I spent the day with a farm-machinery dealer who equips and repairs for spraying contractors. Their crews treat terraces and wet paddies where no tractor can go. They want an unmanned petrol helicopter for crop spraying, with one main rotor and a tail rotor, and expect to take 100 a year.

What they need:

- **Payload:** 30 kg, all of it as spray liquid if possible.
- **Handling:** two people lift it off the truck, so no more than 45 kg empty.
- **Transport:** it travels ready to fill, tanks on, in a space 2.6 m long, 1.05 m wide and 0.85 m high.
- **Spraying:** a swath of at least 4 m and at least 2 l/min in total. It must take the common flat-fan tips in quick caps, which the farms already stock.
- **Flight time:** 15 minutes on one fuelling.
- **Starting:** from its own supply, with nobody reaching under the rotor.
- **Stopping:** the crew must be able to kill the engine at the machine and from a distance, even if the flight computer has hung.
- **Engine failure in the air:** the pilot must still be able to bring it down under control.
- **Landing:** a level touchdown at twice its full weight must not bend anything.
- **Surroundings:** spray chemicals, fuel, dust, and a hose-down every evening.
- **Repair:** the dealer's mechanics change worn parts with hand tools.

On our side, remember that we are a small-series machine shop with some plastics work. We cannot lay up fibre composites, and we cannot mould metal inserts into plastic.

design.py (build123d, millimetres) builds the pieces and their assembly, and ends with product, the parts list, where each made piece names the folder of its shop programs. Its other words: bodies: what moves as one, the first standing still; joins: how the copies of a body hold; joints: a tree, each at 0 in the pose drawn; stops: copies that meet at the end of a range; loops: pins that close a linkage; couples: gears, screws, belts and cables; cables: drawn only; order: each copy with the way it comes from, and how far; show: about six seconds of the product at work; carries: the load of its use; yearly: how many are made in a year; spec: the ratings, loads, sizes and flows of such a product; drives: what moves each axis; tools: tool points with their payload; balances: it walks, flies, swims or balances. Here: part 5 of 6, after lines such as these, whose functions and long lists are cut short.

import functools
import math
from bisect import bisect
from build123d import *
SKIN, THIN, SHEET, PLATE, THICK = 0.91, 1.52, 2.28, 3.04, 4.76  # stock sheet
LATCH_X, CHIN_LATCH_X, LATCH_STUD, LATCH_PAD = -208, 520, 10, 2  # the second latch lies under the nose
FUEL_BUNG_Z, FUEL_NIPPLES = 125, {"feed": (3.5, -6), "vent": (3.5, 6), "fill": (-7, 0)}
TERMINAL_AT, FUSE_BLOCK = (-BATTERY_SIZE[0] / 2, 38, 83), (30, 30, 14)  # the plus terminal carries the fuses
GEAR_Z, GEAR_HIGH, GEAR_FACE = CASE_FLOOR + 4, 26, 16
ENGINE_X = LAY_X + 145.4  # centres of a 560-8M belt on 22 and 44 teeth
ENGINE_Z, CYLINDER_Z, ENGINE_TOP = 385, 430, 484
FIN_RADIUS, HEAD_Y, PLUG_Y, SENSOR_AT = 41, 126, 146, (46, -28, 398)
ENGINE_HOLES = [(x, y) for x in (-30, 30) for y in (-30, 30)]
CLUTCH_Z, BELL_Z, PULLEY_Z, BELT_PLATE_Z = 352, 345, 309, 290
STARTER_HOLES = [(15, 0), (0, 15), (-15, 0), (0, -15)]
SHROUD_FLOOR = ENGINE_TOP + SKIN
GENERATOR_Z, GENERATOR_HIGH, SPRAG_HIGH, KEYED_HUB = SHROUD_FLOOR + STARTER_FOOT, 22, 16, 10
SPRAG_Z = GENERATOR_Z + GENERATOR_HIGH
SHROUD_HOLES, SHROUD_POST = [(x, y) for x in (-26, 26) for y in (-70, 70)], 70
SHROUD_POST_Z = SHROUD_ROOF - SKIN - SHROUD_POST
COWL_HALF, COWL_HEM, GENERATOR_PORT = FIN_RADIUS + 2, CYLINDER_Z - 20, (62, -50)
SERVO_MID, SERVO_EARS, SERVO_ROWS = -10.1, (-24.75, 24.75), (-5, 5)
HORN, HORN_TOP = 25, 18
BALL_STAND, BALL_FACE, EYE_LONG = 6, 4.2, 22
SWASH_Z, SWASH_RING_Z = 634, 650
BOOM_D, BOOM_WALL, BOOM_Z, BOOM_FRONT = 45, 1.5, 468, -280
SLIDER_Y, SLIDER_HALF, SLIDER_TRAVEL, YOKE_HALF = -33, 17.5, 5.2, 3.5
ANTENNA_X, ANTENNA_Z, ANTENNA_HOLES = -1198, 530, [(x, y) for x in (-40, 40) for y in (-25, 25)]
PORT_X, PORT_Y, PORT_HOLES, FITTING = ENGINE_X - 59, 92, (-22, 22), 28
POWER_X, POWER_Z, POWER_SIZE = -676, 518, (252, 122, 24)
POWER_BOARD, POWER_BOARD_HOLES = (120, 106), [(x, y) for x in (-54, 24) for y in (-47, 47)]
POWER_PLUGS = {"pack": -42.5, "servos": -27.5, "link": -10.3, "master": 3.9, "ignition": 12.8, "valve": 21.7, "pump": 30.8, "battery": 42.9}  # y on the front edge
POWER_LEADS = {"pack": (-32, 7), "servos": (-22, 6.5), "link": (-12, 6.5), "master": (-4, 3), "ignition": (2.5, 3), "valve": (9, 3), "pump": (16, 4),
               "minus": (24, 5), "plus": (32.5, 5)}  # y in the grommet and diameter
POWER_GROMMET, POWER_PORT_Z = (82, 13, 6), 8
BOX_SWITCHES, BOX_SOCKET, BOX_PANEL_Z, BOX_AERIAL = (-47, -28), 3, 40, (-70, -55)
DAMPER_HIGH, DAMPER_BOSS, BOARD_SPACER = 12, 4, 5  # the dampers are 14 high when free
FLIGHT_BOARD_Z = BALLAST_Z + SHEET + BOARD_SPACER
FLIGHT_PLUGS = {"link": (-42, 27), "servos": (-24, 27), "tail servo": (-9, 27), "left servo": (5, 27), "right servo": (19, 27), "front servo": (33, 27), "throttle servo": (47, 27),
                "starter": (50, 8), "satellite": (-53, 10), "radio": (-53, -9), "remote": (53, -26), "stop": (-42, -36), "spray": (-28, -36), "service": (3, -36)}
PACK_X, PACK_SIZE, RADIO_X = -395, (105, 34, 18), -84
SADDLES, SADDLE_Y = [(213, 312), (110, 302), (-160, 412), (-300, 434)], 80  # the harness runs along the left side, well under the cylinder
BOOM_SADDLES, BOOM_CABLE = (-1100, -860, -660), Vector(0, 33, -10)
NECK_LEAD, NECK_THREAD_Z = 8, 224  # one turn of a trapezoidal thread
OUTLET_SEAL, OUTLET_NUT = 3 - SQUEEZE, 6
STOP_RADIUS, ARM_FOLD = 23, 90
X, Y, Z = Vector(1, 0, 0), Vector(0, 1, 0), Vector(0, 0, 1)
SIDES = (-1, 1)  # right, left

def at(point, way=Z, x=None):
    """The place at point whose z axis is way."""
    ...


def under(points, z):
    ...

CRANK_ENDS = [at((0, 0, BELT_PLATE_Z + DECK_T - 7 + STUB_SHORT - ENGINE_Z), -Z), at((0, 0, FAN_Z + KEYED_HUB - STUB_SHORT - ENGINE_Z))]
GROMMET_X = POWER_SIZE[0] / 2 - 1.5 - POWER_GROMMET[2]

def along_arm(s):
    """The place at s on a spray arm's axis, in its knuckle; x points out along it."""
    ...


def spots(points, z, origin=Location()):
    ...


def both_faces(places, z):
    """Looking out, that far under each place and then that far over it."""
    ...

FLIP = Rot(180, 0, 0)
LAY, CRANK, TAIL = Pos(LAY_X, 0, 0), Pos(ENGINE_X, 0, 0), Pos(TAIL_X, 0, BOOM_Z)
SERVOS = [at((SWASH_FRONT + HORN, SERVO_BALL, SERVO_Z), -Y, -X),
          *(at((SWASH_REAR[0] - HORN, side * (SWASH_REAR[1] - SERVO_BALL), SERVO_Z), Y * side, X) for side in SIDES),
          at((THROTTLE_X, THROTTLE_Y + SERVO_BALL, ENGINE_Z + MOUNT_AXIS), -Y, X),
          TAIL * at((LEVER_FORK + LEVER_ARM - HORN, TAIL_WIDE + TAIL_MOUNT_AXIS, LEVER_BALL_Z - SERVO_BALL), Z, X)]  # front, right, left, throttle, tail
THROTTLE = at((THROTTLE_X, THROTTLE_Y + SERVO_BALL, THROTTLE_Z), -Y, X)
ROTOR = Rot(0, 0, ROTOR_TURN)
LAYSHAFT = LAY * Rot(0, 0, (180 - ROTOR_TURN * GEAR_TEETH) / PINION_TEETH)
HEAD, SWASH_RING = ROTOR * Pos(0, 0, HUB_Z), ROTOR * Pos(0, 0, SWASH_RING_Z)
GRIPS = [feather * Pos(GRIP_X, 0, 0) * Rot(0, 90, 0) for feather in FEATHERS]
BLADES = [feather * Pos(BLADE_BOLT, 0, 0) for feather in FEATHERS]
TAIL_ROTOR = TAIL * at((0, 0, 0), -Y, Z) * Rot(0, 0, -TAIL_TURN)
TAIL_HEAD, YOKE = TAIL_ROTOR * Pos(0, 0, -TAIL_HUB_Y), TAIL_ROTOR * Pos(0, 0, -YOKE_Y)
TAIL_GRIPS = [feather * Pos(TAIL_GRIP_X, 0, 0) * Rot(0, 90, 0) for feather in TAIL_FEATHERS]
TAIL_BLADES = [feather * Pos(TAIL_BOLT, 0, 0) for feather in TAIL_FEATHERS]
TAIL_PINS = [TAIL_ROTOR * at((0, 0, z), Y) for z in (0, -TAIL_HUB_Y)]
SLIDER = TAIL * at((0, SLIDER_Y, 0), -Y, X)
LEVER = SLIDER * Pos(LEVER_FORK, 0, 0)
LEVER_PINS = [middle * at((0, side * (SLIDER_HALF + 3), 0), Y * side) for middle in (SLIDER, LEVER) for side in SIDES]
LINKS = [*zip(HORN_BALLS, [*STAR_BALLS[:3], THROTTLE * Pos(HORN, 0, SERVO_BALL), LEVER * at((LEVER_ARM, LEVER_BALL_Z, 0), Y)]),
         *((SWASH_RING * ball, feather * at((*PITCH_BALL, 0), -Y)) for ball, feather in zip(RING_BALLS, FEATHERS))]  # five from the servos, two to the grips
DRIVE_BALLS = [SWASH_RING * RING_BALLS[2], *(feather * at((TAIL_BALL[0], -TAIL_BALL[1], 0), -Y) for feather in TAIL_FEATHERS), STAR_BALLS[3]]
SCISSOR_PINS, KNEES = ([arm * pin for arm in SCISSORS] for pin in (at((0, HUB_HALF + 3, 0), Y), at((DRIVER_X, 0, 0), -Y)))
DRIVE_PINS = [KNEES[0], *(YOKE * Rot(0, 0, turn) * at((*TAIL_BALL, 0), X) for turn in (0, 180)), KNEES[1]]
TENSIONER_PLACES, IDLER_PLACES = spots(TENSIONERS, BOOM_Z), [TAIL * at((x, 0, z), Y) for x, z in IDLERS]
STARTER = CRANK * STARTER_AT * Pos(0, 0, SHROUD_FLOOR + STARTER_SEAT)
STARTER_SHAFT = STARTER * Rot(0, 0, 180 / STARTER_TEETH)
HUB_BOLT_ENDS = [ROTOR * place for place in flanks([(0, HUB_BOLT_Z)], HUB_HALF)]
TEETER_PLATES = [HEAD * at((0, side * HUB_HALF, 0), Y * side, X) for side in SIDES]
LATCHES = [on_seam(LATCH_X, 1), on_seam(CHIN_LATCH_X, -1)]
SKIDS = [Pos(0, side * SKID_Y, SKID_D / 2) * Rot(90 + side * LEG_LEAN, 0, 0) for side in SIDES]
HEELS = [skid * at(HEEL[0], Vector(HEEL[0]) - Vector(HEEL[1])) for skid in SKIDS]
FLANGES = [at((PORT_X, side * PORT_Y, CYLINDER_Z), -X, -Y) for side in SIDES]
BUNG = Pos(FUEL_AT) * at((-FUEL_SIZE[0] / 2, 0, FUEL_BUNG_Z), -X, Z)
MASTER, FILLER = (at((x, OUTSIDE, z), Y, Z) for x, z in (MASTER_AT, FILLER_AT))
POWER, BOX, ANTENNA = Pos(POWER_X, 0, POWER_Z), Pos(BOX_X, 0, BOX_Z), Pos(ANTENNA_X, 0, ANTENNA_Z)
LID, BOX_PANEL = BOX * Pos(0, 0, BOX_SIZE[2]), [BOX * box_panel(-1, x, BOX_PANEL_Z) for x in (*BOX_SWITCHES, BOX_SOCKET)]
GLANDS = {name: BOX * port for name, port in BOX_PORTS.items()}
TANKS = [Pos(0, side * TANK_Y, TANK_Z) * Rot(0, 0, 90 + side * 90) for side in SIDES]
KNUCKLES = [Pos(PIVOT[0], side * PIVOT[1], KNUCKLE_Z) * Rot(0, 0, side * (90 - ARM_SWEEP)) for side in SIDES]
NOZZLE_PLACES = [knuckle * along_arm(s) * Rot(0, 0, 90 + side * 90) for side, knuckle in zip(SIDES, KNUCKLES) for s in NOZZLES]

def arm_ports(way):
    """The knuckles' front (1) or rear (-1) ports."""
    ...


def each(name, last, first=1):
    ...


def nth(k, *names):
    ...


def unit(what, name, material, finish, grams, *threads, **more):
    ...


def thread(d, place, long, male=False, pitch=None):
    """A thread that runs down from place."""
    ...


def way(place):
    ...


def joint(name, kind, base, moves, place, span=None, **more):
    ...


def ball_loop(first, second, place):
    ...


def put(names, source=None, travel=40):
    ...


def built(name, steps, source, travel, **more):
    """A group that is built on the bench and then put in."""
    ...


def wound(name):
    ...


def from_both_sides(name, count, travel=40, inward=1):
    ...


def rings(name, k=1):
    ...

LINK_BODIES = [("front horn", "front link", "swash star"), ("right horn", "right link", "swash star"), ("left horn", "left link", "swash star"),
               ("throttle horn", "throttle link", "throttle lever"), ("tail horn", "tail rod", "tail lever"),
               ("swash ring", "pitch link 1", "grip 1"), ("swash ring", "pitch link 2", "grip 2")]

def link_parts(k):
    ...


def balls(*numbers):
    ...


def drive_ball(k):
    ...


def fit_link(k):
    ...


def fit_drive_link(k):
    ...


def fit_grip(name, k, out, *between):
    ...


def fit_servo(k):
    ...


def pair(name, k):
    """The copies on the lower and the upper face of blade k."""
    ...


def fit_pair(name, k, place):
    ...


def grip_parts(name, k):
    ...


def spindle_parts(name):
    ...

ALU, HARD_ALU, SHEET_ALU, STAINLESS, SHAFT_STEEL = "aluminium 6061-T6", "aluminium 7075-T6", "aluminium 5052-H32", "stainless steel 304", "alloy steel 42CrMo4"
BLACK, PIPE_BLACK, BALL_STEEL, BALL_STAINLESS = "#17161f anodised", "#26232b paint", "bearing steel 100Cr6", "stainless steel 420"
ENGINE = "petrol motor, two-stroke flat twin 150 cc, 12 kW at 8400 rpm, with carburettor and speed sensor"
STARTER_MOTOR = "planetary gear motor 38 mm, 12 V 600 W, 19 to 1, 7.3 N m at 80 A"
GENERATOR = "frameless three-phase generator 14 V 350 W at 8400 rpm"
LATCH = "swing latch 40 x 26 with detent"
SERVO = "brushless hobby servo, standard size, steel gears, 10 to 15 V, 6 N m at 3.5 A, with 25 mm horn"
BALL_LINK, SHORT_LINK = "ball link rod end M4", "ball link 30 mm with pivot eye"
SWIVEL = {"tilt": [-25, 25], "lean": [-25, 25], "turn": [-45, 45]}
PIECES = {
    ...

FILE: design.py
    **unit("shoulder screw 4 x 6, M3", "Pivot screw", SHAFT_STEEL, "steel", 1.6, thread(3, Pos(0, 0, 0), 5, True)),
    **unit("hexagon standoff M4 x 40, aluminium", "Power post", ALU, "aluminium", 3.5, thread(4, Pos(0, 0, 40), 40)),
    **unit("blind knurled heat-set insert M5 x 12, flanged", "Tank insert", "brass C360", "brass", 4, thread(5, Pos(0, 0, 1), 11)),
    **unit("silicone grommet 6 x 10 x 1", "Floor grommet", "silicone", "black rubber", 0.4),
    **unit("cable gland M12 x 1.5 for a 4 mm lead, nylon, IP68", "Lead gland", "PA6", "black plastic", 4, thread(12, Pos(0, 0, 0), 8, True, 1.5)),
    **unit("cable gland M12 x 1.5 for a 6.5 mm lead, nylon, IP68", "Link gland", "PA6", "black plastic", 4, thread(12, Pos(0, 0, 0), 8, True, 1.5)),
    **unit("membrane vent M12 x 1.5, IP68", "Box vent", "PA6", "black plastic", 2, thread(12, Pos(0, 0, 0), 8, True, 1.5)),
    **unit("gland lock nut M12 x 1.5", "Gland nut", "PA6", "black plastic", 0.5, thread(12, Pos(0, 0, 5), 5, pitch=1.5)),
    **unit("tube plug 19 x 1", "Skid plug", "TPE", "#8c8c92 plastic", 3),
    **unit("tube plug 22 x 2", "Rail plug", "TPE", "black plastic", 4),
    **unit("tube plug 18 x 1.5", "Arm plug", "PA6", "black plastic", 3),
    **unit("urethane damper bush 15 x 24 x 14, 95 Shore A", "Head damper", "TPU", "black rubber", 5),
    **unit("hollow silicone buffer mount 24 x 14, vented, 30 Shore A, 0.26 N/mm at 0.7 N, two M3 inserts", "Board damper", "silicone", "#5a8fd0 plastic", 3.5,
           *(thread(3, end, DAMPER_BOSS) for end in (FLIP, Pos(0, 0, DAMPER_HIGH)))),
    **unit("webbing strap 20 x 600", "Fuel strap", "fabric", "black rubber", 12),
    **unit("webbing strap 20 x 450", "Battery strap", "fabric", "black rubber", 9),
    **unit("webbing strap 20 x 250", "Pack strap", "fabric", "black rubber", 5),

    **unit(ENGINE, "Engine", "aluminium A356", "aluminium", 3800,
           *(thread(6, p, 16) for p in under(ENGINE_HOLES, 0)),
           *(thread(4, p, 10) for p in spots(ENGINE_HOLES, ENGINE_TOP - ENGINE_Z) + spots(SHROUD_HOLES, SHROUD_POST_Z - ENGINE_Z)),
           *(thread(5, Pos(-ENGINE_X, 0, -ENGINE_Z) * flange * Pos(0, y, 0), 13) for flange in FLANGES for y in PORT_HOLES)),
    **unit(ENGINE, "Crankshaft", SHAFT_STEEL, "steel", 450, *(thread(6, end, 18) for end in CRANK_ENDS)),
    **unit(ENGINE, "Throttle lever", "brass C360", "brass", 18, thread(4, Pos(HORN, 0, HORN_TOP), 6)),
    **unit(STARTER_MOTOR, "Starter stator", "steel C45", "zinc steel", 480, *(thread(4, p, 8) for p in spots(STARTER_HOLES, 0))),
    **unit(STARTER_MOTOR, "Starter rotor", "steel C45", "steel", 25),
    **unit(GENERATOR, "Generator stator", "copper", "copper", 270),
    **unit(GENERATOR, "Generator rotor", "steel C45", "blackened steel", 210),
    **unit("timing pulley HTD 5M, 34 teeth, 15 mm belt, bore 18", "Tail drive pulley", HARD_ALU, "aluminium", 115),
    **unit("hubless cross-drilled timing pulley HTD 5M x 15, 20 teeth, bore 10", "Tail pulley", ALU, "aluminium", 33),
    **unit("timing belt HTD 560-8M-30", "Main belt", "rubber", "black rubber", 85, flexible=True),
    **unit("timing belt HTD 3170-5M-15", "Tail belt", "rubber", "black rubber", 178, flexible=True),
    **unit(SERVO, "Servo case", ALU, "#2a2a30 paint", 78),
    **unit(SERVO, "Servo horn", ALU, "aluminium", 7, thread(4, Pos(HORN, 0, HORN_TOP), 6)),
    **unit(BALL_LINK, "Link eye", "PA6-GF30", "black plastic", 1.3, thread(4, at((EYE_LONG, 0, 0), X), 12)),
    **unit(BALL_LINK, "Link ball", STAINLESS, "chrome", 4.5),
    **unit(SHORT_LINK, "Drive link", "PA6-GF30", "black plastic", 1.5),
    **unit(SHORT_LINK, "Drive ball", STAINLESS, "chrome", 4.5),

    **unit("fuel tank stopper 22 with feed, vent and fill tubes", "Fuel bung", "rubber FKM", "black rubber", 16),
    **unit("self-closing fuel filler coupling M12", "Fuel filler", "brass C360", "brass", 22, thread(12, Pos(0, 0, 6), 8, True, 1)),
    **unit("sealed toggle switch M12, two poles, on-off, 12 V 30 A", "Master switch", "PA6", "chrome", 34, thread(12, Pos(0, 0, 9), 12, True, 1)),
    **unit("panel nut M12 x 1", "Panel nut", "brass C360", "chrome", 1.4, thread(12, Pos(0, 0, 2.5), 2.5, pitch=1)),
    **unit("battery terminal fuse block, 80 A and 25 A", "Fuse block", "PA6-GF30", "red plastic", 45),
    **unit("self-adhesive aluminium cable clip 18, cushioned, 200 C", "Cable saddle", SHEET_ALU, BLACK, 4),
    **unit("self-adhesive cable clip 10, for tubes", "Boom saddle", "PA6", "black plastic", 1.5),
    **unit("self-adhesive heat shield mat 610 x 150, aluminised glass fibre, 550 C", "Heat shield", "glass fabric", "aluminium", 65),
    **unit("self-adhesive heat shield mat 240 x 140, aluminised glass fibre, 550 C", "Left heat shield", "glass fabric", "aluminium", 35),
    **unit("exhaust lagging cord 3, glass fibre, 550 C", "Pipe wrap", "glass fibre cord", "#b8b0a0 plastic", 7),
    **unit("header lagging cord 3, glass fibre, 550 C", "Header wrap", "glass fibre cord", "#b8b0a0 plastic", 40),
    **unit("weld tee 28 x 1", "Exhaust tee", STAINLESS, "stainless steel", 53),
    **unit("weld elbow 28 x 1, radius 28", "Exhaust elbow", STAINLESS, "stainless steel", 30),
    **unit("exhaust band clip 28 x 36, graphite-lined, with two clamp screws", "Exhaust coupler", STAINLESS, "stainless steel", 60),
    **unit("cushioned P-clip 63.5, stainless mesh liner, 550 C", "Pipe band", STAINLESS, "stainless steel", 45),
    **unit("board spacer 3.2 x 6 x 5", "Board spacer", ALU, "aluminium", 0.3),
    **unit("spacer 4.2 x 15 x 15", "Battery stop", "PA6", "black plastic", 2.8),
    **unit("hexagon standoff M4 x 70 with stud, aluminium", "Shroud post", ALU, "aluminium", 8, thread(4, Pos(0, 0, SHROUD_POST), 12), thread(4, Pos(0, 0, 0), 8, True)),
    **unit(LATCH, "Canopy latch", "PA6", "black plastic", 1), **unit(LATCH, "Chin latch", "PA6", "black plastic", 1), **unit(LATCH, "Latch hook", "PA6", "black plastic", 2.6),
    **unit("latch keeper 26 x 20", "Canopy keeper", "PA6", "black plastic", 1), **unit("latch keeper 26 x 20", "Chin keeper", "PA6", "black plastic", 1),
    **unit("fuel vent trap with saddle", "Fuel breather", "PA6", "#b4b0bc plastic", 9),

    **unit("LiFePO4 battery 12.8 V 12 Ah, 80 A, with protection and thermistor", "Battery", "ABS", "#27406e plastic", 1600, thread(5, at(TERMINAL_AT, -X), 13)),
    **unit("LiFePO4 backup pack 12.8 V 1.1 Ah, 30 A, with plug, protection and thermistor", "Backup pack", "PVC", "#15141c plastic", 130),
    **unit("twin-spark ignition unit 12 V 12 W", "Ignition unit", ALU, "aluminium", 170),
    **unit("solid-state starter relay 12 V 80 A with generator regulator 25 A", "Starter controller", ALU, "#2a2a30 paint", 140),
    **unit("satellite receiver with compass 5 V 0.5 W", "Satellite receiver", "ASA", "white plastic", 45),
    **unit("radio link receiver 5 V 1 W, serial port and one switched channel", "Radio", "ABS", "black plastic", 25),
    **unit("coded remote-control receiver 5 V, one latching solid-state output, with two-key hand-held transmitter, 50 m", "Remote receiver", "ABS", "black plastic", 20),
    **unit("whip aerial with sealed bulkhead stud M6", "Aerial", STAINLESS, "stainless steel", 6, thread(6, Pos(0, 0, 0), 7, True, 0.75)),
    **unit("sealed miniature toggle switch 28 V 5 A, IP67", "Switch", "PA6", "chrome", 5, thread(6, Pos(0, 0, 5), 6, True, 0.75)),
    **unit("panel nut M6 x 0.75", "Switch nut", "brass C360", "chrome", 1.2, thread(6, Pos(0, 0, 2.5), 2.5, pitch=0.75)),
    **unit("aerial nut M6 x 0.75", "Aerial nut", "brass C360", "chrome", 1.2, thread(6, Pos(0, 0, 2.5), 2.5, pitch=0.75)),
    **unit("sealed round panel socket 16 mm, 4 pins, IP67", "Service socket", "PA6", "black plastic", 8, thread(16, Pos(0, 0, 0), 10, True, 1)),
    **unit("panel nut M16 x 1", "Socket nut", "brass C360", "chrome", 2.4, thread(16, Pos(0, 0, 2.5), 2.5, pitch=1)),

    **unit("diaphragm spray pump 12 V 45 W, 3 bar, 3 l/min, with relief valve", "Pump", "PP", "black plastic", 620),
    **unit("suction strainer 80 mesh, two inlets", "Strainer", "PP", "black plastic", 70),
    **unit("solenoid valve 12 V 5 W, two outlets", "Spray valve", "PP", "black plastic", 130),
    **unit("bulkhead elbow M16 with self-closing quick coupling, 8 mm barb", "Tank outlet", "PP", "black plastic", 9, thread(16, Pos(0, 0, 12), 12, True, 1.5)),
    **unit("flat rubber gasket 16 x 26 x 3", "Outlet seal", "rubber FKM", "black rubber", 1.5),
    **unit("plastic back nut M16 x 1.5", "Outlet nut", "PP-GF30", "black plastic", 2, thread(16, Pos(0, 0, OUTLET_NUT), OUTLET_NUT, pitch=1.5)),
    **unit("tank breather plug 44", "Cap breather", "rubber FKM", "#ead5de plastic", 14),
    **unit("clamp-on nozzle body 18 with diaphragm check valve", "Nozzle body", "PA6-GF30", "black plastic", 38),
    **unit("quick cap with flat-fan tip 110-015, 0.6 l/min at 3 bar", "Nozzle cap", "acetal (POM)", "#0c8a4a plastic", 5),
    **unit("push-in swivel elbow M10 x 1, 8 mm hose", "Hose elbow", STAINLESS, "chrome", 16, thread(10, Pos(0, 0, 0), 7, True, 1)),
    **unit("screw plug M10 x 1 with seal", "Port plug", STAINLESS, "blackened steel", 7, thread(10, Pos(0, 0, 0), 7, True, 1)),
    **unit("breather screw plug M10 x 1", "Case plug", "brass C360", "brass", 7, thread(10, Pos(0, 0, 0), 7, True, 1)),
}

BODIES = {
    "frame": ["Side plate-1"],
    "rotor": [*nth(1, "Mast", "Gear key", "Main gear", "Foot bearing inner", "Lift bearing washer", "Top bearing inner", "Hub", "Hub bolt", "Hub nut", "Spindle"),
              *nth(1, "Hub bolt washer", "Hub nut washer"), "Pivot screw-5", *each("Teeter plate", 2), *each("Teeter plate screw", 4),
              *each("Teeter screw", 2), *each("Head damper", 2), *each("Damper washer", 2), *spindle_parts("Grip")],
    "layshaft": [*nth(1, "Layshaft", "Pinion", "Lay pulley", "Tail drive pulley", "Freewheel key", "Pulley key", "Lay collar"),
                 *nth(1, "Lay foot bearing inner", "Lay case bearing inner", "Lay bearing inner"), *each("Layshaft pin", 2), *each("Freewheel", 2)],
    "bell": [*nth(1, "Clutch bell", "Clutch liner", "Clutch pulley", "Pulley flange"), *each("Bell screw", 4), *each("Pulley flange screw", 4), *each("Crank bearing outer", 3, 2)],
    "crank": [*nth(1, "Crankshaft", "Generator rotor", "Sprag inner", "Starter key", "Fan", "Clutch key", "Clutch", "Crank spacer"),
              *each("Crank washer", 2), *each("Crank screw", 2), *each("Crank bearing inner", 3), *each("Crank collar", 2)],
    "starter": nth(1, "Starter rotor", "Starter pinion", "Starter pin"),
    "starter wheel": nth(1, "Starter wheel", "Sprag outer"),
    **{f"{name} {k}".lower(): [f"{name} roller-{k}"] for name in ("Tensioner", "Idler") for k in (1, 2)},
    "swash ball": ["Swash ball-1"],
    "swash star": [*nth(1, "Swash star", "Swash race", "Swash bearing inner", "Race circlip", "Star circlip"), *balls(2, 4, 6), *drive_ball(4)],
    "swash ring": [*nth(1, "Swash ring", "Swash bearing outer", "Ring circlip"), *balls(11, 13), *drive_ball(1)],
    "driver arm": ["Scissor arm-1", "Pivot screw-1"],
    "driver link": ["Drive link-1"],
    "stay arm": ["Scissor arm-2", "Pivot screw-4"],
    "stay link": ["Drive link-4"],
    **{horn: [f"Servo horn-{k + 1}", *balls(2 * k + 1)] for k, (horn, _, _) in enumerate(LINK_BODIES[:5])},
    **{link: link_parts(k) for k, (_, link, _) in enumerate(LINK_BODIES)},
    "throttle lever": ["Throttle lever-1", *balls(8)],
    **{f"grip {k}": [*grip_parts("Grip", k), *nth(k, "Pitch arm", "Grease screw", "Blade bolt", "Blade nut washer", "Blade nut"),
                     *each("Arm screw", 2 * k, 2 * k - 1), *balls(10 + 2 * k)] for k in (1, 2)},
    **{f"blade {k}": [*nth(k, "Main blade", "Blade spar", "Blade bush"), *pair("Root plate", k), *pair("Blade washer", k), *each("Root rivet", 4 * k, 4 * k - 3)] for k in (1, 2)},
    "tail rotor": [*nth(1, "Tail shaft", "Tail pulley", "Tail shaft washer", "Tail shaft screw", "Tail hub"),
                   *each("Tail pin", 2), *each("Tail bearing inner", 2), *each("Tail grip spacer", 2), *spindle_parts("Tail grip")],
    "yoke": [*nth(1, "Slider sleeve", "Tail yoke", "Slider bearing inner", "Yoke circlip"), *each("Pivot screw", 3, 2)],
    "slider": [*nth(1, "Slider ring", "Slider bearing outer", "Slider circlip"), *each("Pivot screw", 8, 7)],
    "tail lever": ["Tail lever-1", *balls(10)],
    **{f"tail link {k}": [f"Drive link-{k + 1}"] for k in (1, 2)},
    **{f"tail grip {k}": [*grip_parts("Tail grip", k), *nth(k, "Tail blade", "Tail blade bush", "Tail blade bolt", "Tail blade nut"), *each("Tail rivet", 2 * k, 2 * k - 1),
                          *pair("Tail root plate", k), *pair("Tail blade washer", k), *pair("Tail bolt washer", k), *drive_ball(k + 1)] for k in (1, 2)},
    **{arm: [*nth(k, "Knuckle", "Stop pin", "Arm tube", "Arm plug", "Hose elbow", "Port plug"),
             *(copy for name in ("Arm set screw", "Nozzle body", "Nozzle cap") for copy in each(name, 2 * k, 2 * k - 1))]
       for k, arm in ((1, "right arm"), (2, "left arm"))},
    **{f"cap {k}": nth(k, "Tank cap", "Cap gasket", "Cap breather") for k in (1, 2)},
    **{f"hook {k}": [f"Latch hook-{k}"] for k in (1, 2)},
}

PRESSED = [
    ("Foot bearing outer-1", "Gear case-1"), ("Foot bearing inner-1", "Mast-1"), ("Top bearing outer-1", "Mast tower-1"),
    ("Lift bearing washer-1", "Mast-1"), ("Mast seal-1", "Mast tower-1"), ("Lay seal-1", "Gear case-1"), *((dowel, "Gear case-1") for dowel in each("Cover dowel", 2)),
    ("Lay foot bearing outer-1", "Lay plate-1"), ("Lay case bearing outer-1", "Gear case-1"),
    *((copy, "Layshaft-1") for copy in nth(1, "Lay foot bearing inner", "Lay case bearing inner", "Lay bearing inner") + each("Layshaft pin", 2) + each("Freewheel", 2)),
    *((copy, "Lay pulley-1") for copy in each("Freewheel", 2)), ("Sprag outer-1", "Starter wheel-1"), ("Starter pin-1", "Starter pinion-1"),
    *zip(each("Crank bearing outer", 3), nth(1, "Crank plate", "Clutch pulley", "Clutch pulley")),
    *zip(each("Grip bearing outer", 4), 2 * each("Grip", 2)), *zip(each("Tail grip bearing outer", 4), 2 * each("Tail grip", 2)),
    *((copy, "Tail case-1") for copy in each("Tail bearing outer", 2) + each("Idler pin", 2)), *((copy, "Tail shaft-1") for copy in each("Tail pin", 2)),
    ("Slider bearing inner-1", "Slider sleeve-1"), *((f"Tank insert-{k}", f"Tank-{(k + 5) // 6}") for k in range(1, 13)),
    ("Fuel bung-1", "Fuel tank-1"), *((copy, "Tank plate-1") for copy in each("Arm pivot", 2)), *((copy, "Power cover-1") for copy in each("Cover insert", 4)),
    *((copy, "Flight lid-1") for copy in each("Box nut", 4)), *((copy, "Flight box-1") for copy in each("Lid insert", 4)), *zip(each("Nozzle cap", 4), each("Nozzle body", 4)),
    *(nth(k, *names) for k in (1, 2) for names in (("Skid plug", "Skid"), ("Stop pin", "Knuckle"), ("Cap breather", "Tank cap"))),
    *zip(each("Rail plug", 4), 2 * each("Rail", 2)), ("Reflector-1", "Silencer-1")]

WELDED = [  # TIG
    *((bow, skid) for bow in each("Bow", 2) for skid in each("Skid", 2)),
    ("Exhaust flange-1", "Exhaust tee-1"), ("Exhaust tee-1", "Cross pipe-1"), ("Cross pipe-2", "Exhaust elbow-1"), ("Exhaust elbow-1", "Exhaust flange-2"),
    each("Cone half", 2), *((half, tube) for half in each("Cone half", 2) for tube in ("Header-1", "Silencer-1")),
    ("Silencer-1", "Silencer end-1"), ("Silencer end-1", "Stinger-1"), ("Stinger-1", "Reflector-1")]
GLUED = [  # retaining compound in bearing seats, thread locker on the shafts' end screws, epoxy on wood, tubes and canopy, tape under units, mats and saddles
    ("Swash race-1", "Swash star-1"), ("Swash bearing inner-1", "Swash star-1"), ("Swash bearing outer-1", "Swash ring-1"), ("Slider bearing outer-1", "Slider ring-1"),
    *((copy, "Side plate-2") for copy in each("Cable saddle", 4)), *((copy, "Boom-1") for copy in each("Boom saddle", 3)),
    *((copy, "Crankshaft-1") for copy in each("Crank screw", 2)), ("Tail shaft screw-1", "Tail shaft-1"),
    ("Pulley key-1", "Lay pulley-1"), ("Clutch liner-1", "Clutch bell-1"), ("Tail yoke-1", "Slider sleeve-1"), ("Ignition unit-1", "Nose tray-1"),
    ("Starter controller-1", "Nose tray-1"), ("Radio-1", "Flight box-1"), ("Remote receiver-1", "Flight box-1"), ("Antenna pad-1", "Antenna plate-1"), ("Satellite receiver-1", "Antenna pad-1"),
    *((copy, f"Main blade-{k}") for k in (1, 2) for copy in nth(k, "Blade spar", "Blade bush") + pair("Root plate", k)),
    *((copy, f"Tail blade-{k}") for k in (1, 2) for copy in nth(k, "Tail blade bush") + pair("Tail root plate", k)),
    *zip(each("Blade washer", 4), each("Root plate", 4)), *zip(each("Tail blade washer", 4), each("Tail root plate", 4)),
    *((copy, "Canopy right-1") for copy in nth(1, "Heat shield", "Canopy latch", "Chin latch")),
    *((copy, "Canopy left-1") for copy in nth(1, "Left heat shield", "Canopy keeper", "Chin keeper", "Canopy lap", "Fuel breather")),
    *(nth(k, *names) for k in (1, 2) for names in (("Cap gasket", "Tank cap"), ("Arm tube", "Knuckle"), ("Arm plug", "Arm tube")))]
CLAMPED = [
    *((copy, "Boom-1") for name in ("Boom clamp", "Power clamp", "Antenna clamp") for copy in each(name, 2)), *zip(each("Leg cap", 4), 2 * each("Bow", 2)),
    ("Exhaust coupler-1", "Exhaust tee-1"), ("Exhaust coupler-1", "Header-1"), *(("Exhaust coupler-2", half) for half in each("Cross pipe", 2)), ("Pipe band-1", "Silencer-1"),
    *((f"Nozzle body-{k}", f"Arm tube-{(k + 1) // 2}") for k in range(1, 5))]
TIED = [("Fuel strap-1", "Fuel tank-1"), ("Fuel strap-1", "Fuel tray-1"), ("Battery strap-1", "Battery-1"), ("Battery strap-1", "Nose tray-1"),
        ("Pack strap-1", "Backup pack-1"), ("Pack strap-1", "Boom-1"), *zip(each("Pipe wrap", 2), each("Cross pipe", 2)), ("Header wrap-1", "Header-1")]
STAKED = [*((f"Root rivet-{k}", f"Root plate-{(k + 3) // 4}") for k in range(1, 9)), *((f"Tail rivet-{k}", f"Tail root plate-{(k + 1) // 2}") for k in range(1, 5))]

SERVO_JOINTS = {"front servo": 36, "right servo": 36, "left servo": 36, "throttle servo": 40, "tail servo": 30}
JOINTS = [
    joint("main rotor", "hinge", "frame", "rotor", at((0, 0, GEAR_Z), -Z)),
    joint("layshaft", "hinge", "frame", "layshaft", LAY * Pos(0, 0, GEAR_Z)),
    joint("crank", "hinge", "frame", "crank", CRANK * Pos(0, 0, CLUTCH_Z)),
    joint("clutch", "hinge", "crank", "bell", CRANK * Pos(0, 0, PULLEY_Z)),  # slips at idle; from 2000 rpm the shoes grip the liner
    joint("starter", "hinge", "frame", "starter", STARTER * FLIP),
    joint("starter wheel", "hinge", "frame", "starter wheel", CRANK * Pos(0, 0, SPRAG_Z + SPRAG_HIGH / 2)),  # its sprag takes the crank along, until the engine overruns it
    *(joint(f"{name} {k}", "hinge", "frame", f"{name} {k}", place) for name, places in (("tensioner", TENSIONER_PLACES), ("idler", IDLER_PLACES)) for k, place in enumerate(places, 1)),
    joint("tail rotor", "hinge", "frame", "tail rotor", TAIL_ROTOR),
    *(joint(name, "hinge", "frame", horn, servo, [-swing, swing]) for (name, swing), (horn, _, _), servo in zip(SERVO_JOINTS.items(), LINK_BODIES, SERVOS)),
    *(joint(link, "ball", base, link, ends[0], SWIVEL) for (base, link, _), ends in zip(LINK_BODIES, LINKS)),
    joint("throttle", "hinge", "frame", "throttle lever", THROTTLE, [-40, 40]),
    joint("collective", "slide", "frame", "swash ball", Pos(0, 0, SWASH_Z), [-15, 15]),
    joint("cyclic", "ball", "swash ball", "swash star", Pos(0, 0, SWASH_Z), {"tilt": [-10, 10], "lean": [-10, 10], "turn": [-2, 2]}),
    joint("swash ring", "hinge", "swash star", "swash ring", SWASH_RING),
    joint("driver arm", "hinge", "rotor", "driver arm", SCISSOR_PINS[0], [-25, 25]),
    joint("driver link", "hinge", "driver arm", "driver link", KNEES[0], [-30, 30]),
    joint("stay arm", "hinge", "frame", "stay arm", SCISSOR_PINS[1], [-25, 25]),
    joint("stay link", "hinge", "stay arm", "stay link", KNEES[1], [-30, 30]),
    *(joint(f"pitch {k}", "hinge", "rotor", f"grip {k}", GRIPS[k - 1] * FLIP, [-16, 16]) for k in (1, 2)),  # 8 of collective and 8 of cyclic each way
    *(joint(f"lag {k}", "hinge", f"grip {k}", f"blade {k}", BLADES[k - 1], [-117, 113], holds_by=nth(k, "Grip", "Blade washer")) for k in (1, 2)),
    joint("tail lever", "hinge", "frame", "tail lever", at(LEVER.position), [-12.5, 12.5]),
    joint("slider", "turn-slide", "tail lever", "slider", at(SLIDER.position, X), {"slide": [-0.8, 0.3], "turn": [-12.5, 12.5]}, about=Z),
    joint("yoke", "slide", "tail rotor", "yoke", YOKE, [-SLIDER_TRAVEL, SLIDER_TRAVEL]),
    *(joint(f"tail link {k}", "hinge", "yoke", f"tail link {k}", DRIVE_PINS[k], [-4, 4]) for k in (1, 2)),
    *(joint(f"tail pitch {k}", "hinge", "tail rotor", f"tail grip {k}", TAIL_GRIPS[k - 1] * FLIP, [-19, 19]) for k in (1, 2)),
    joint("right fold", "hinge", "frame", "right arm", KNUCKLES[0] * FLIP, [0, ARM_FOLD], holds_by=nth(1, "Friction washer", "Knuckle")),
    joint("left fold", "hinge", "frame", "left arm", KNUCKLES[1], [0, ARM_FOLD], holds_by=nth(2, "Friction washer", "Knuckle")),
    *(joint(f"cap {k}", "screw", "frame", f"cap {k}", tank * Pos(0, 0, NECK_THREAD_Z), [0, 360], pitch=NECK_LEAD, comes_out=True, holds_by=nth(k, "Cap gasket", "Tank"))
      for k, tank in enumerate(TANKS, 1)),
    *(joint(f"latch {k}", "hinge", "frame", f"hook {k}", place * Pos(0, -LATCH_STUD, LATCH_PAD), [0, 60], holds_by=[foot, f"Latch hook-{k}"])
      for k, place, foot in zip((1, 2), LATCHES, nth(1, "Canopy latch", "Chin latch"))),
]

LOOPS = [
    *(ball_loop(link, end, ends[1]) for (_, link, end), ends in zip(LINK_BODIES, LINKS)),
    *(ball_loop(*pair, ball) for pair, ball in zip((("driver link", "swash ring"), ("tail link 1", "tail grip 1"),
        ("tail link 2", "tail grip 2"), ("stay link", "swash star")), DRIVE_BALLS)),
    *({"between": ["slider", "yoke"], "at": face.position, "axis": Y} for face in both_faces([SLIDER], 2.5)),  # the slider's bearing
]

ORDER = [
    put("Gear case-1"), put(each("Cover dowel", 2), Z),
    # Each shaft is pressed into its bearing on the bench, with the inner ring on the anvil; the case is warmed to 80 C, and the outer rings drop into their seats.
    *built("layshaft", [put("Layshaft-1"), put(rings("Lay case bearing"), -Z, 215), put("Pinion-1", Z, 50),
                        put("Layshaft pin-1", LAYSHAFT.y_axis.direction)], Z, 260),
    *built("mast", [put("Mast-1"), put(rings("Foot bearing"), -Z), put("Gear key-1", ROTOR.x_axis.direction), put("Main gear-1", Z, 220),
                    put(nth(1, "Lift bearing washer", "Lift bearing race"), Z, 200)], Z, 60),
    put(rings("Lay bearing"), Z), put("Lay wave washer-1", Z), put("Gear cover-1", Z, 200), put(each("Cover screw", 5), Z), put("Case plug-1", Z), put("Lift shim-1", Z, 200),
    put("Mast tower-1", Z, 200), put(each("Tower screw", 6), Z), put(rings("Top bearing"), Z, 140), put("Mast seal-1", Z, 140), put("Lay seal-1", -Z, 210),
    *(put(nth(k, "Tensioner hub", "Tensioner roller"), -Z, 200) for k in (1, 2)), put(each("Tensioner screw", 2), -Z, 200),
    put("Tail drive pulley-1", -Z, 200), put("Layshaft pin-2", LAYSHAFT.y_axis.direction),
    put("Freewheel key-1", LAYSHAFT.x_axis.direction),
    *built("lay pulley", [put("Lay pulley-1"), put("Pulley key-1", Z), put("Freewheel-1", -Z), put("Freewheel-2", Z)], -Z, 70), put("Lay collar-1", -Z),
    put(each("Servo mount", 3), Z), put("Scissor post-1", Z), put(each("Mount screw", 6), Z, 170), *fit_servo(1), *fit_servo(2), *fit_servo(3),
    *built("swashplate", [put("Swash star-1"), put(nth(1, "Swash race", "Swash ball"), -Z), put("Race circlip-1", -Z),
                          *built("swash ring", [put("Swash ring-1"), put(rings("Swash bearing"), -Z), put("Ring circlip-1", -Z)], Z, 40), put("Star circlip-1", Z)], Z, 100),
    put("Scissor arm-2", Y), put("Pivot screw-6", Y), *fit_drive_link(4), *fit_link(0), *fit_link(1), *fit_link(2),

    *built("left side", [put("Side plate-2"), put(nth(1, "Fuel filler", "Master switch"), -Y), put(each("Panel nut", 2) + each("Cable saddle", 4), Y),
                         put(each("Leg clamp", 4, 3) + each("Canopy post", 4, 3), Y),
                         put(each("Leg clamp screw", 8, 5) + each("Post screw", 4, 3), -Y)], Y, 60),
    put(each("Frame bar", 4) + each("Box bar", 2) + each("Boom clamp", 2), -Y), put(each("Frame screw", 20, 11) + each("Boom clamp screw", 8, 5), Y),
    put("Fuel tray-1", Z, 10), put(each("Fuel tray screw", 4), Z, 20), *built("fuel tank", [put("Fuel tank-1"), put("Fuel bung-1", -X)], -Y, 130), wound("Fuel strap-1"),
    *built("right side", [put("Side plate-1"), put(each("Leg clamp", 2) + each("Canopy post", 2), -Y), put(each("Leg clamp screw", 4) + each("Post screw", 2), Y)], -Y, 60),
    put(each("Frame screw", 10) + each("Boom clamp screw", 4), -Y),
    *built("landing gear", [put(each("Bow", 2)), *(put(f"Skid-{k}", -skid.y_axis.direction, 140) for k, skid in enumerate(SKIDS, 1)),
                            *(put(f"Skid plug-{k}", way(place)) for k, place in enumerate(HEELS, 1))], -Z, 40),
    put(each("Leg cap", 4), -Z), put(each("Leg cap screw", 8), -Z), put(each("Rail", 2), X, 520), put(each("Rail set screw", 4), Z, 10), *from_both_sides("Rail screw", 4),

    {"group": "engine", "steps": [
        put("Engine plate-1"), put(each("Carrier post", 4), -Z), put(each("Carrier screw", 4), Z), put("Servo mount-4", Z), put(each("Mount screw", 8, 7), Z, 50), *fit_servo(4),
        put(nth(1, "Engine", "Crankshaft", "Throttle lever"), Z, 130), put(each("Engine screw", 4), -Z),
        put(each("Shroud post", 4), Z), put(nth(1, "Right cowl", "Left cowl"), Z, 160), put("Shroud floor-1", Z, 80), put("Floor grommet-1", Z),
        *built("starter", [put("Starter bracket-1"), put(nth(1, "Starter stator", "Starter rotor"), -Z, 50), put(each("Starter screw", 4), Z),
                           put("Starter pinion-1", Z), put("Starter pin-1", STARTER_SHAFT.y_axis.direction)], Z, 90),
        put("Starter key-1", X), put(nth(1, "Generator stator", "Generator rotor"), Z, 60), put(each("Stator screw", 4), Z),
        *built("starter wheel", [put("Starter wheel-1"), put(rings("Sprag"), Z)], Z, 40), put("Fan-1", Z), put("Crank washer-2", Z), put("Crank screw-2", Z),
        put("Shroud-1", Z, 80), put("Fan grille-1", Z), put(each("Shroud screw", 4), Z),
        put("Clutch key-1", X), put("Clutch-1", -Z, 80), put("Crank collar-2", -Z, 70),
        *built("bell", [put("Clutch pulley-1"), put(rings("Crank bearing", 3), Z), put("Crank spacer-1", -Z), put(rings("Crank bearing", 2), -Z), put("Clutch bell-1", Z),
                        put(each("Bell screw", 4), Z), put("Clutch liner-1", Z)], -Z, 80),
        put("Crank collar-1", -Z), *fit_link(3),
        *built("manifold", [put("Cross pipe-1"), put("Exhaust tee-1", -Y), put("Exhaust flange-1", X), put("Exhaust coupler-2", Y),
                            *built("left branch", [put("Cross pipe-2"), put("Exhaust elbow-1", Y), put("Exhaust flange-2", X)], Y, 30)], -X, 30),
        put(each("Flange screw", 4), -X, 20), {"put": each("Pipe wrap", 2), "in_place": "wound"}]},
    {"put": ["@engine"], "path": [(0, 0, 6), (34, 0, 0), (0, 0, 260)]},
    put(each("Engine plate screw", 2), -Y), put(each("Engine plate screw", 4, 3), Y), wound("Main belt-1"), put("Pulley flange-1", -Z, 20),
    {"put": each("Pulley flange screw", 4), "path": [(0, 0, -25), (330, 0, 0)]}, wound("Tail belt-1"),
    *(step for name, held in (("Lay", "Lay foot bearing"), ("Crank", "Crank bearing")) for step in (
        {"group": name, "steps": [put(f"{name} plate-1"), put(rings(held), Z)]}, {"put": [f"@{name}"], "path": [(0, 0, -14), (330, 0, 0)]})),
    put(each("Carrier screw", 8, 5), -Z, 20), put("Crank washer-1", -Z, 20), put("Crank screw-1", -Z, 25),
    put("Jack bar-1", -Z, 100), *from_both_sides("Jack bar screw", 2), put(each("Jack screw", 2), X, 50), *from_both_sides("Belt plate screw", 8),
    put("Nose tray-1", Z), put(each("Tray screw", 2) + each("Battery stop", 2), Z, 20), put(each("Battery stop screw", 2), Z, 30),
    put(nth(1, "Ignition unit", "Starter controller", "Battery"), Z, 20), wound("Battery strap-1"),
    put("Fuse block-1", -X, 20), put("Terminal screw-1", -X, 30),

    *built("head", [put("Hub-1"), put("Spindle-1", way(GRIPS[0]), 120),
                    *(put(copies, way(plate)) for k, plate in enumerate(TEETER_PLATES, 1)
                      for copies in (f"Teeter plate-{k}", [f"Teeter screw-{k}", *each("Teeter plate screw", 2 * k, 2 * k - 1)])),
                    *(step for k, grip in enumerate(GRIPS, 1) for step in (
                        put(f"Head damper-{k}", way(grip), 70), put(f"Damper washer-{k}", way(grip), 60), *fit_grip("Grip", k, way(grip)), put(f"Grease screw-{k}", grip.y_axis.direction),
                        put(f"Pitch arm-{k}", -grip.y_axis.direction), put(each("Arm screw", 2 * k, 2 * k - 1), -grip.y_axis.direction)))], Z, 50),
    *(put(f"{name}{washer}-1", way(end), 50) for name, end in zip(("Hub bolt", "Hub nut"), HUB_BOLT_ENDS) for washer in (" washer", "")),
    put("Scissor arm-1", way(SCISSOR_PINS[0])), put("Pivot screw-5", way(SCISSOR_PINS[0])),
    *fit_drive_link(1), *fit_link(5), *fit_link(6),

    *built("boom", [put("Boom-1"), put("Antenna clamp-2", -X, 260), put("Antenna clamp-1", -X, 180), put("Power clamp-1", X, 520), put("Power clamp-2", X, 310)], -X, 240),
    put(each("Boom lock screw", 2), Z), put(each("Pinch screw", 4), Y, 22),
    *built("tail case", [put("Tail case-1"), *(put(nth(k, "Idler hub", "Idler roller"), Z * side) for k, side in enumerate(SIDES, 1)), put(each("Idler pin", 2), Y, 50)], -X, 110),
    put(each("Tail case screw", 2), -Z), put(each("Tail case screw", 4, 3), Z),
    put(rings("Tail bearing", 1), -Y), put(rings("Tail bearing", 2), Y),
    put("Tail pulley-1", -X), put("Tail shaft-1", -Y, 60), put("Tail pin-1", way(TAIL_PINS[0])), put("Tail shaft washer-1", Y), put("Tail shaft screw-1", Y),
    put("Tail lever-1", -Y), *(put(f"Pivot screw-{k}", way(pin), 20) for k, pin in enumerate(LEVER_PINS[2:], 9)),
    *built("slider", [put("Slider ring-1"), put(rings("Slider bearing"), -Y), put("Slider circlip-1", -Y), put("Slider sleeve-1", Y),
                      put("Tail yoke-1", -Y), put("Yoke circlip-1", -Y)], -Y, 90),
    *(put(f"Pivot screw-{k}", way(pin), 20) for k, pin in enumerate(LEVER_PINS[:2], 7)),
    *built("tail head", [put("Tail hub-1"), *(step for k, grip in enumerate(TAIL_GRIPS, 1) for step in fit_grip("Tail grip", k, way(grip), f"Tail grip spacer-{k}"))], -Y, 40),
    put("Tail pin-2", way(TAIL_PINS[1])), *fit_drive_link(2), *fit_drive_link(3),
    put("Tail servo mount-1", Y), put(each("Tail mount screw", 2), Y), *fit_servo(5), *fit_link(4),
    put("Tail guard-1", -X, 70), put("Guard set screw-1", Z), put(each("Pinch screw", 6, 5), -Y),
    put("Antenna plate-1", Z), put(each("Antenna screw", 4), Z), put("Antenna pad-1", Z), put("Satellite receiver-1", Z),

    put(each("Power post", 4), Z), put(each("Power post screw", 4), -Z), put("Power base-1", Z), put(each("Power base screw", 4), Z),
    put(each("Board spacer", 4), Z), put("Power board-1", Z), put(each("Power board screw", 4), Z),
    put("Power gasket-1", Z), put("Power grommet-1", Z),
    *built("power cover", [put("Power cover-1"), put(each("Cover insert", 4), -Z)], Z, 40), put(each("Power cover screw", 4), -Z, 20),
    put(each("Boom saddle", 3), BOOM_CABLE.normalized()), put("Backup pack-1", Z), wound("Pack strap-1"),
    *built("flight box", [put("Flight box-1"), put(each("Lid insert", 4), Z), put(each("Lead gland", 7) + each("Link gland", 2), Y), put(each("Gland nut", 9), -Y, 20),
                          put("Box vent-1", -Z), put("Gland nut-10", Z, 20),
                          put(each("Switch", 2), Y, 25), put(each("Switch nut", 2), -Y), put("Service socket-1", -Y), put("Socket nut-1", Y, 20),
                          put("Aerial-1", -Z), put("Aerial nut-1", Z, 20), put(nth(1, "Radio", "Remote receiver"), Z, 100), put(each("Board damper", 4), Z, 100), put(each("Damper screw", 4), -Z),
                          put("Board ballast-1", Z, 100), put(each("Board spacer", 8, 5), Z, 100),
                          put("Flight board-1", Z, 100), put(each("Flight board screw", 4), Z), put("Flight gasket-1", Z),
                          *built("flight lid", [put("Flight lid-1"), put(each("Box nut", 2), -X), put(each("Box nut", 4, 3), X)], Z, 40), put(each("Lid screw", 4), Z)], -Z, 130),
    put(each("Box screw", 2), -X), put(each("Box screw", 4, 3), X, 32),
    put("Exhaust coupler-1", -X, 25),
    *built("tuned pipe", [put("Cone half-1"), put("Cone half-2", Y), put("Header-1", X), put("Silencer-1", -X), {"put": ["Header wrap-1"], "in_place": "wound"},
                          *built("stinger", [put("Stinger-1"), put("Reflector-1", X), put("Silencer end-1", -X)], -X, 200), put("Pipe band-1", -X, 460)], -X, 40),
    put("Band screw-1", -Y), put("Band nut-1", Y, 20),

    put(each("Rail plug", 2), -X, 14), put(each("Rail plug", 4, 3), X, 14),
    put("Tank plate-1", -Y, 620), *(put(bolt, Z) for bolt in each("Rail bolt", 4)), put(each("Rail nut", 4), -Z), put(each("Arm pivot", 2), Z, 50),
    put(nth(1, "Pump", "Strainer", "Spray valve"), -Z), put(each("Pump washer", 8), -Z, 110), put(each("Pump screw", 8), -Z, 110), put(each("Friction washer", 2), -Z, 50),
    *(step for k, knuckle in enumerate(KNUCKLES, 1) for out in [(knuckle * along_arm(0)).x_axis.direction] for step in built(f"spray arm {k}", [
        put(f"Knuckle-{k}"), put(f"Stop pin-{k}", Z), put(f"Hose elbow-{k}", way(arm_ports(1)[k - 1])),
        put(f"Port plug-{k}", way(arm_ports(-1)[k - 1])), put(f"Arm tube-{k}", out),
        put(f"Arm set screw-{2 * k - 1}", -knuckle.y_axis.direction), put(f"Arm set screw-{2 * k}", knuckle.y_axis.direction),
        put(f"Nozzle body-{2 * k - 1}", out, 580), put(f"Nozzle body-{2 * k}", out), put(f"Arm plug-{k}", out),
        put(each("Nozzle cap", 2 * k, 2 * k - 1), -way(NOZZLE_PLACES[2 * k - 1]))], -Z, 50)),
    put(each("Pivot washer", 2), -Z), put(each("Pivot nut", 2), -Z),
    *built("canopy left", [put("Canopy left-1"), put(nth(1, "Left heat shield", "Canopy lap"), -Y, 170)], Y, 200),
    *built("canopy right", [put("Canopy right-1"), put("Heat shield-1", Y, 170)], -Y, 200), *from_both_sides("Canopy screw", 4), put("Fuel breather-1", Z),
    *(step for k, name, place in zip((1, 2), ("Canopy", "Chin"), LATCHES) for step in built(
        f"latch {k}", [put([f"{name} latch-1", f"Latch hook-{k}"]), put(f"{name} keeper-1", place.x_axis.direction, 30)], way(place), 20)),
    *from_both_sides("Tank bracket", 2, 10), *from_both_sides("Bracket screw", 4), *from_both_sides("Bracket nut", 4, 12, -1),
    *(step for k, tank in enumerate(TANKS, 1) for step in built(f"tank {k}", [
        put(f"Tank-{k}"), put(each("Tank insert", 6 * k - 3, 6 * k - 5), -tank.x_axis.direction), put(each("Tank insert", 6 * k, 6 * k - 2), tank.x_axis.direction),
        put(f"Outlet seal-{k}", -Z), put(f"Tank outlet-{k}", -Z), put(f"Outlet nut-{k}", Z, 260)], Z, 30)),
    put(each("Tank screw", 6), -X, 20),
    *(step for k, tank in enumerate(TANKS, 1) for step in built(
        f"cap {k}", [put(f"Tank cap-{k}"), put(f"Cap gasket-{k}", -Z), put(f"Cap breather-{k}", Z)], Z, 30, lead=NECK_LEAD, at=tank.position)),
    *(step for k, place in enumerate(BLADES, 1) for step in (
        *built(f"blade {k}", [put(f"Main blade-{k}"), put(f"Blade spar-{k}", -place.y_axis.direction, 60), put(f"Blade bush-{k}", way(place)), *fit_pair("Root plate", k, place),
                              put(each("Root rivet", 4 * k, 4 * k - 3), way(place)), *fit_pair("Blade washer", k, place)], place.x_axis.direction, 50),
        put(f"Blade bolt-{k}", way(place), 60), put(f"Blade nut washer-{k}", -way(place), 15), put(f"Blade nut-{k}", -way(place), 15))),
    *(step for k, place in enumerate(TAIL_BLADES, 1) for step in (
        *built(f"tail blade {k}", [put(f"Tail blade-{k}"), put(f"Tail blade bush-{k}", way(place)), *fit_pair("Tail root plate", k, place),
                                   put(each("Tail rivet", 2 * k, 2 * k - 1), way(place)), *fit_pair("Tail blade washer", k, place)], place.x_axis.direction, 20),
        *fit_pair("Tail bolt washer", k, place), put(f"Tail blade bolt-{k}", way(place), 36), put(f"Tail blade nut-{k}", -way(place), 15))),
]


def cable(d, finish, *points, last_on="frame"):
    points = [Vector(p) for p in points]
    ways = [(b - a).normalized() for a, b in zip(points[:1] + points, points[1:] + points[-1:])]
    return {"d": d, "finish": finish, "through": [[last_on if p is points[-1] else "frame", p, w] for p, w in zip(points, ways)]}


def beside(points, *shift):
    return [Vector(p) + Vector(shift) for p in points]


def into_power(name, plug=None):
    """Through the grommet, and straight on to a plug that lies on the board's front edge."""
    port, y = POWER_LEADS[name][0], POWER_PLUGS[plug or name] + {"plus": 2.5, "minus": -2.5}.get(name, 0)
    inside = [*((GROMMET_X + x, port, POWER_PORT_Z) for x in (18, 9, -3, -12)), *((POWER_BOARD[0] / 2 + x, y, z) for x, z in ((16, 10.5), (0, 10), (-6, 7)))]
    return beside(inside, POWER_X, 0, POWER_Z + PLATE)


def to_power(name, dy, dz, plug=None):
    """From the last saddle on."""
    return [*beside([(-450, SADDLE_Y, 456), (-490, 72, 498)], 0, dy, dz), (-508, POWER_LEADS[name][0] + 16, 525 + dz / 2), *into_power(name, plug)]


def harness(dy, dz, saddles=SADDLES[:3]):
    """Through these saddles, that far off their middles."""
    return [(x + along, SADDLE_Y + dy, z + dz) for x, z in saddles for along in (12, 0, -12)]


def servo_lead(k):
    return [(SERVOS[k] * Pos(SERVO_MID - x, 0, -20)).position for x in (20.2, 26)]


def flight_plug(name, rise=22):
    return [(BOX * Pos(*FLIGHT_PLUGS[name], FLIGHT_BOARD_Z + z)).position for z in (rise, 1.6)]


def into_box(name):
    """Down to a gland and through it; the sheath ends there, and the cores arch over to the board and leave it free on its dampers."""
    return [*((GLANDS[name] * Pos(up, 0, out)).position for up, out in ((40, 46), (7, 40), (0, 26), (0, 20), (0, -6), (0, -12), (14, -30))), *flight_plug(name, 34)]


def nipple(name, end=13):
    return [(BUNG * Pos(*FUEL_NIPPLES[name], end + math.copysign(z, end))).position for z in (0, 12)]


LEAD_BLACK, HOSE, FUEL_HOSE = "black rubber", "clear", "#d8c020 plastic"
HIGH_RUN = [(-185, 78, 505), (-240, 96, 452)]
HOSE_BIGHTS = ([(28, -16, 181), (-6, -62, 181), (8, -116, 181), (76, -162, 184)],
               [(46, 94, 176), (112, 136, 164), (122, 180, 190)])  # the slack that the right and the left arm take up as they fold
ALONG_BOOM = [*(BOOM_CABLE + (x, -2.2, BOOM_Z) for x in BOOM_SADDLES), (-565, 33, 456), (-512, 76, 432)]

# Rails: 12.8 V from the battery, fused on its terminal. 80 A go to the starter's controller, which switches the starter and charges the
#   battery from the generator (25 A). 25 A go through the master switch to the power board's bus (12 A in all, 23 A at the peak); each has its own minus lead.
#   The 12.8 V backup pack feeds the bus through a diode when the battery fails. The master switch's second pole turns it on and off;
#   the board trickle-charges it, and the processor reads both voltages. 5 V, 1 A and 3.3 V for the flight board.
# Five servos (1.2 A each at rated torque, 3.5 A at the peak): the bus through a 30 A link, then a 5 A fuse and a 10 A plug each on the flight board.
# Pump (3.8 A, fuse 7 A) and valve (0.4 A, fuse 2 A) from the battery, ignition (1 A, fuse 3 A) from the bus: a MOSFET and a diode each on the power board.
# The crank's sensor times the ignition unit. Satellite receiver and radio: 5 V and a serial port each.
#   The starter's lead carries the start command and its enable, and the engine's speed from the generator.
# Stop: the box's rear switch feeds the ignition's gate and the starter's enable from 5 V, so that it, or the master switch, cuts both;
#   the processor can only pull that line down. So can the radio's switched channel, through a MOSFET of its own and without the processor;
#   it rests low, also when the link is lost. The front switch lies in the pump's gate line.
#   The remote receiver's output lies in series with the rear switch: off at power-on, until the hand-held transmitter frees it, and off again on its stop key.
CABLES = [
    cable(6, "red rubber", (415.5, 26, 446), (405, 27, 440), (400, 32, 412), (400, 34, 390)),  # battery to starter controller
    cable(6, LEAD_BLACK, (429.5, 6, 445), (412, 7, 440), (400, 12, 412), (400, 14, 390)),
    *(cable(6, colour, (374, y, 390), (368, y, 410), (340, y, 420), (295, y, 420)) for y, colour in ((34, "red rubber"), (42, LEAD_BLACK))),  # starter
    cable(6, LEAD_BLACK, *beside([(37, -20, 9.5), (46, -24, 12), (57, -41, 18), *((*GENERATOR_PORT, z) for z in (5, 0, -8))], ENGINE_X, 0, SHROUD_FLOOR),
          (300, -56, 446), (346, -46, 428), (364, -4, 420), (368, 14, 404), (368, 14, 390)),  # generator's phases
    cable(3, LEAD_BLACK, *beside([SENSOR_AT], ENGINE_X, 0, 0), (272, -30, 396), (305, -46, 384), (340, -42, 378), (356, -36, 378)),  # crank sensor
    cable(5, "red rubber", (415.5, 41, 432), (400, 50, 428), (330, 76, 385), *harness(-4, 3), (-240, 84, 392), (-282, 70, 376), (-300, 44, 376), (-322, 20, 390),
          *((MASTER * Pos(-9.5, 5, -z)).position for z in (36, PLATE + 20))),
    cable(5, "red rubber", *((MASTER * Pos(9.5, 5, -z)).position for z in (PLATE + 20, 40)), (-375, 16, 416), (-432, 40, 408), (-445, 64, 410), (-462, 80, 432),
          *to_power("plus", 4, -8, "battery")[1:]),
    cable(5, LEAD_BLACK, (429.5, 0, 440), (416, 2, 428), (408, 48, 408), (330, 78, 378), *harness(-4, -3, SADDLES), *to_power("minus", -4, -3, "battery")),
    cable(3, LEAD_BLACK, *((MASTER * Pos(0, -5, -z)).position for z in (PLATE + 20, 34)), (-378, 24, 406), (-436, 40, 400), (-449, 64, 402), (-468, 78, 430),
          *to_power("master", 0, -12)[1:]),
    cable(3, LEAD_BLACK, (356, -10, 380), (345, -2, 382), (340, 55, 382), (318, 78, 364), *harness(1, -6, SADDLES), *to_power("ignition", 1, -6)),
    cable(4, LEAD_BLACK, (13, -138, 223), (0, -130, 224), (-10, -100, 228), (-75, -25, 226), (-100, 60, 222),
          (-112, 71, 250), (-150, 75, 285), (-215, 90, 330), *harness(-2, 4, SADDLES[3:]), *to_power("pump", -2, 4)),
    cable(3, LEAD_BLACK, (35, 54, 220), (25, 68, 220), (-80, 68, 224), (-104, 71, 254), (-148, 80, 290), (-212, 95, 334), *harness(4, 2, SADDLES[3:]), *to_power("valve", 4, 2)),
    *(cable(6, LEAD_BLACK, (388, y, 390), (384, y + side * 8, 418), (345, side * 72, 430), (300, side * 112, 430), (262, side * 135, 430), (ENGINE_X + 9, side * 139, CYLINDER_Z))
      for side, y in zip(SIDES, (-34, -14))),  # spark plugs
    cable(7, "#e8841e plastic", (PACK_X - PACK_SIZE[0] / 2, -8, 502), (-470, -16, 504), (-505, -30, 516), *into_power("pack")),
    *(cable(6.5, LEAD_BLACK, *into_power(name)[::-1], *beside([(-520, 0, 516), (-522, 30, 496), (-516, 66, 462), (-462, 108, 400)], x, 0, 0), *into_box(name))
      for name, x in (("link", 0), ("servos", 9))),
    cable(4, LEAD_BLACK, *servo_lead(0), (130, 60, 562), (108, 78, 545), (0, 78, 530), *HIGH_RUN, *into_box("front servo")),
    *(cable(4, LEAD_BLACK, *servo_lead(k), (-112, side * 8, 564), (-150, 48 + side * 4, 528), *beside(HIGH_RUN, 0, side * 4.5, 0), *into_box(name))
      for k, side, name in ((1, -1, "right servo"), (2, 1, "left servo"))),
    cable(4, LEAD_BLACK, *servo_lead(3), (262, 30, 402), (266, 62, 396), (262, 82, 356), *harness(3, 4), (-250, 108, 384), *into_box("throttle servo")),
    cable(4, LEAD_BLACK, (380, 46, 382), (372, 62, 382), (330, 86, 370), *harness(5, -1.5), (-240, 108, 378), *into_box("starter")),
    cable(4, LEAD_BLACK, *servo_lead(4), *beside([(20, 48, -22), (44, 44, -30), (100, 36, -18)], *TAIL.position), (-1260, 32, 458), *ALONG_BOOM, (-430, 104, 384), *into_box("tail servo")),
    cable(4, LEAD_BLACK, (ANTENNA_X, 30, 544), (ANTENNA_X + 3, 42, 542), (-1180, 46, 505), (-1130, 36, 460), *beside(ALONG_BOOM, 0, 4.4, 0), *into_box("satellite")),
    *(cable(1.5, colour, *((BOX_PANEL[k] * Pos(x, 0, -z)).position for z in (13, 20)), *beside(flight_plug(name), x / 3, 0, 0))
      for k, name in enumerate(("stop", "spray")) for x, colour in ((-3, "red rubber"), (3, LEAD_BLACK))),
    cable(3, LEAD_BLACK, *((BOX_PANEL[2] * Pos(0, 0, -z)).position for z in (10, 22)), *flight_plug("service")),
    cable(3, LEAD_BLACK, *beside([(RADIO_X, -8, 16.5), (RADIO_X + 4, -8, 32), (-64, -9, 46)], *BOX.position), *flight_plug("radio")),
    cable(3, LEAD_BLACK, *beside([(-RADIO_X, -26, 16.5), (-RADIO_X - 4, -26, 32), (64, -26, 46)], *BOX.position), *flight_plug("remote")),
    cable(2, LEAD_BLACK, *beside([(*BOX_AERIAL, 7), (*BOX_AERIAL, 18), (-75, -35, 32), (RADIO_X, -15, 24), (RADIO_X, -15, 16.5)], *BOX.position)),
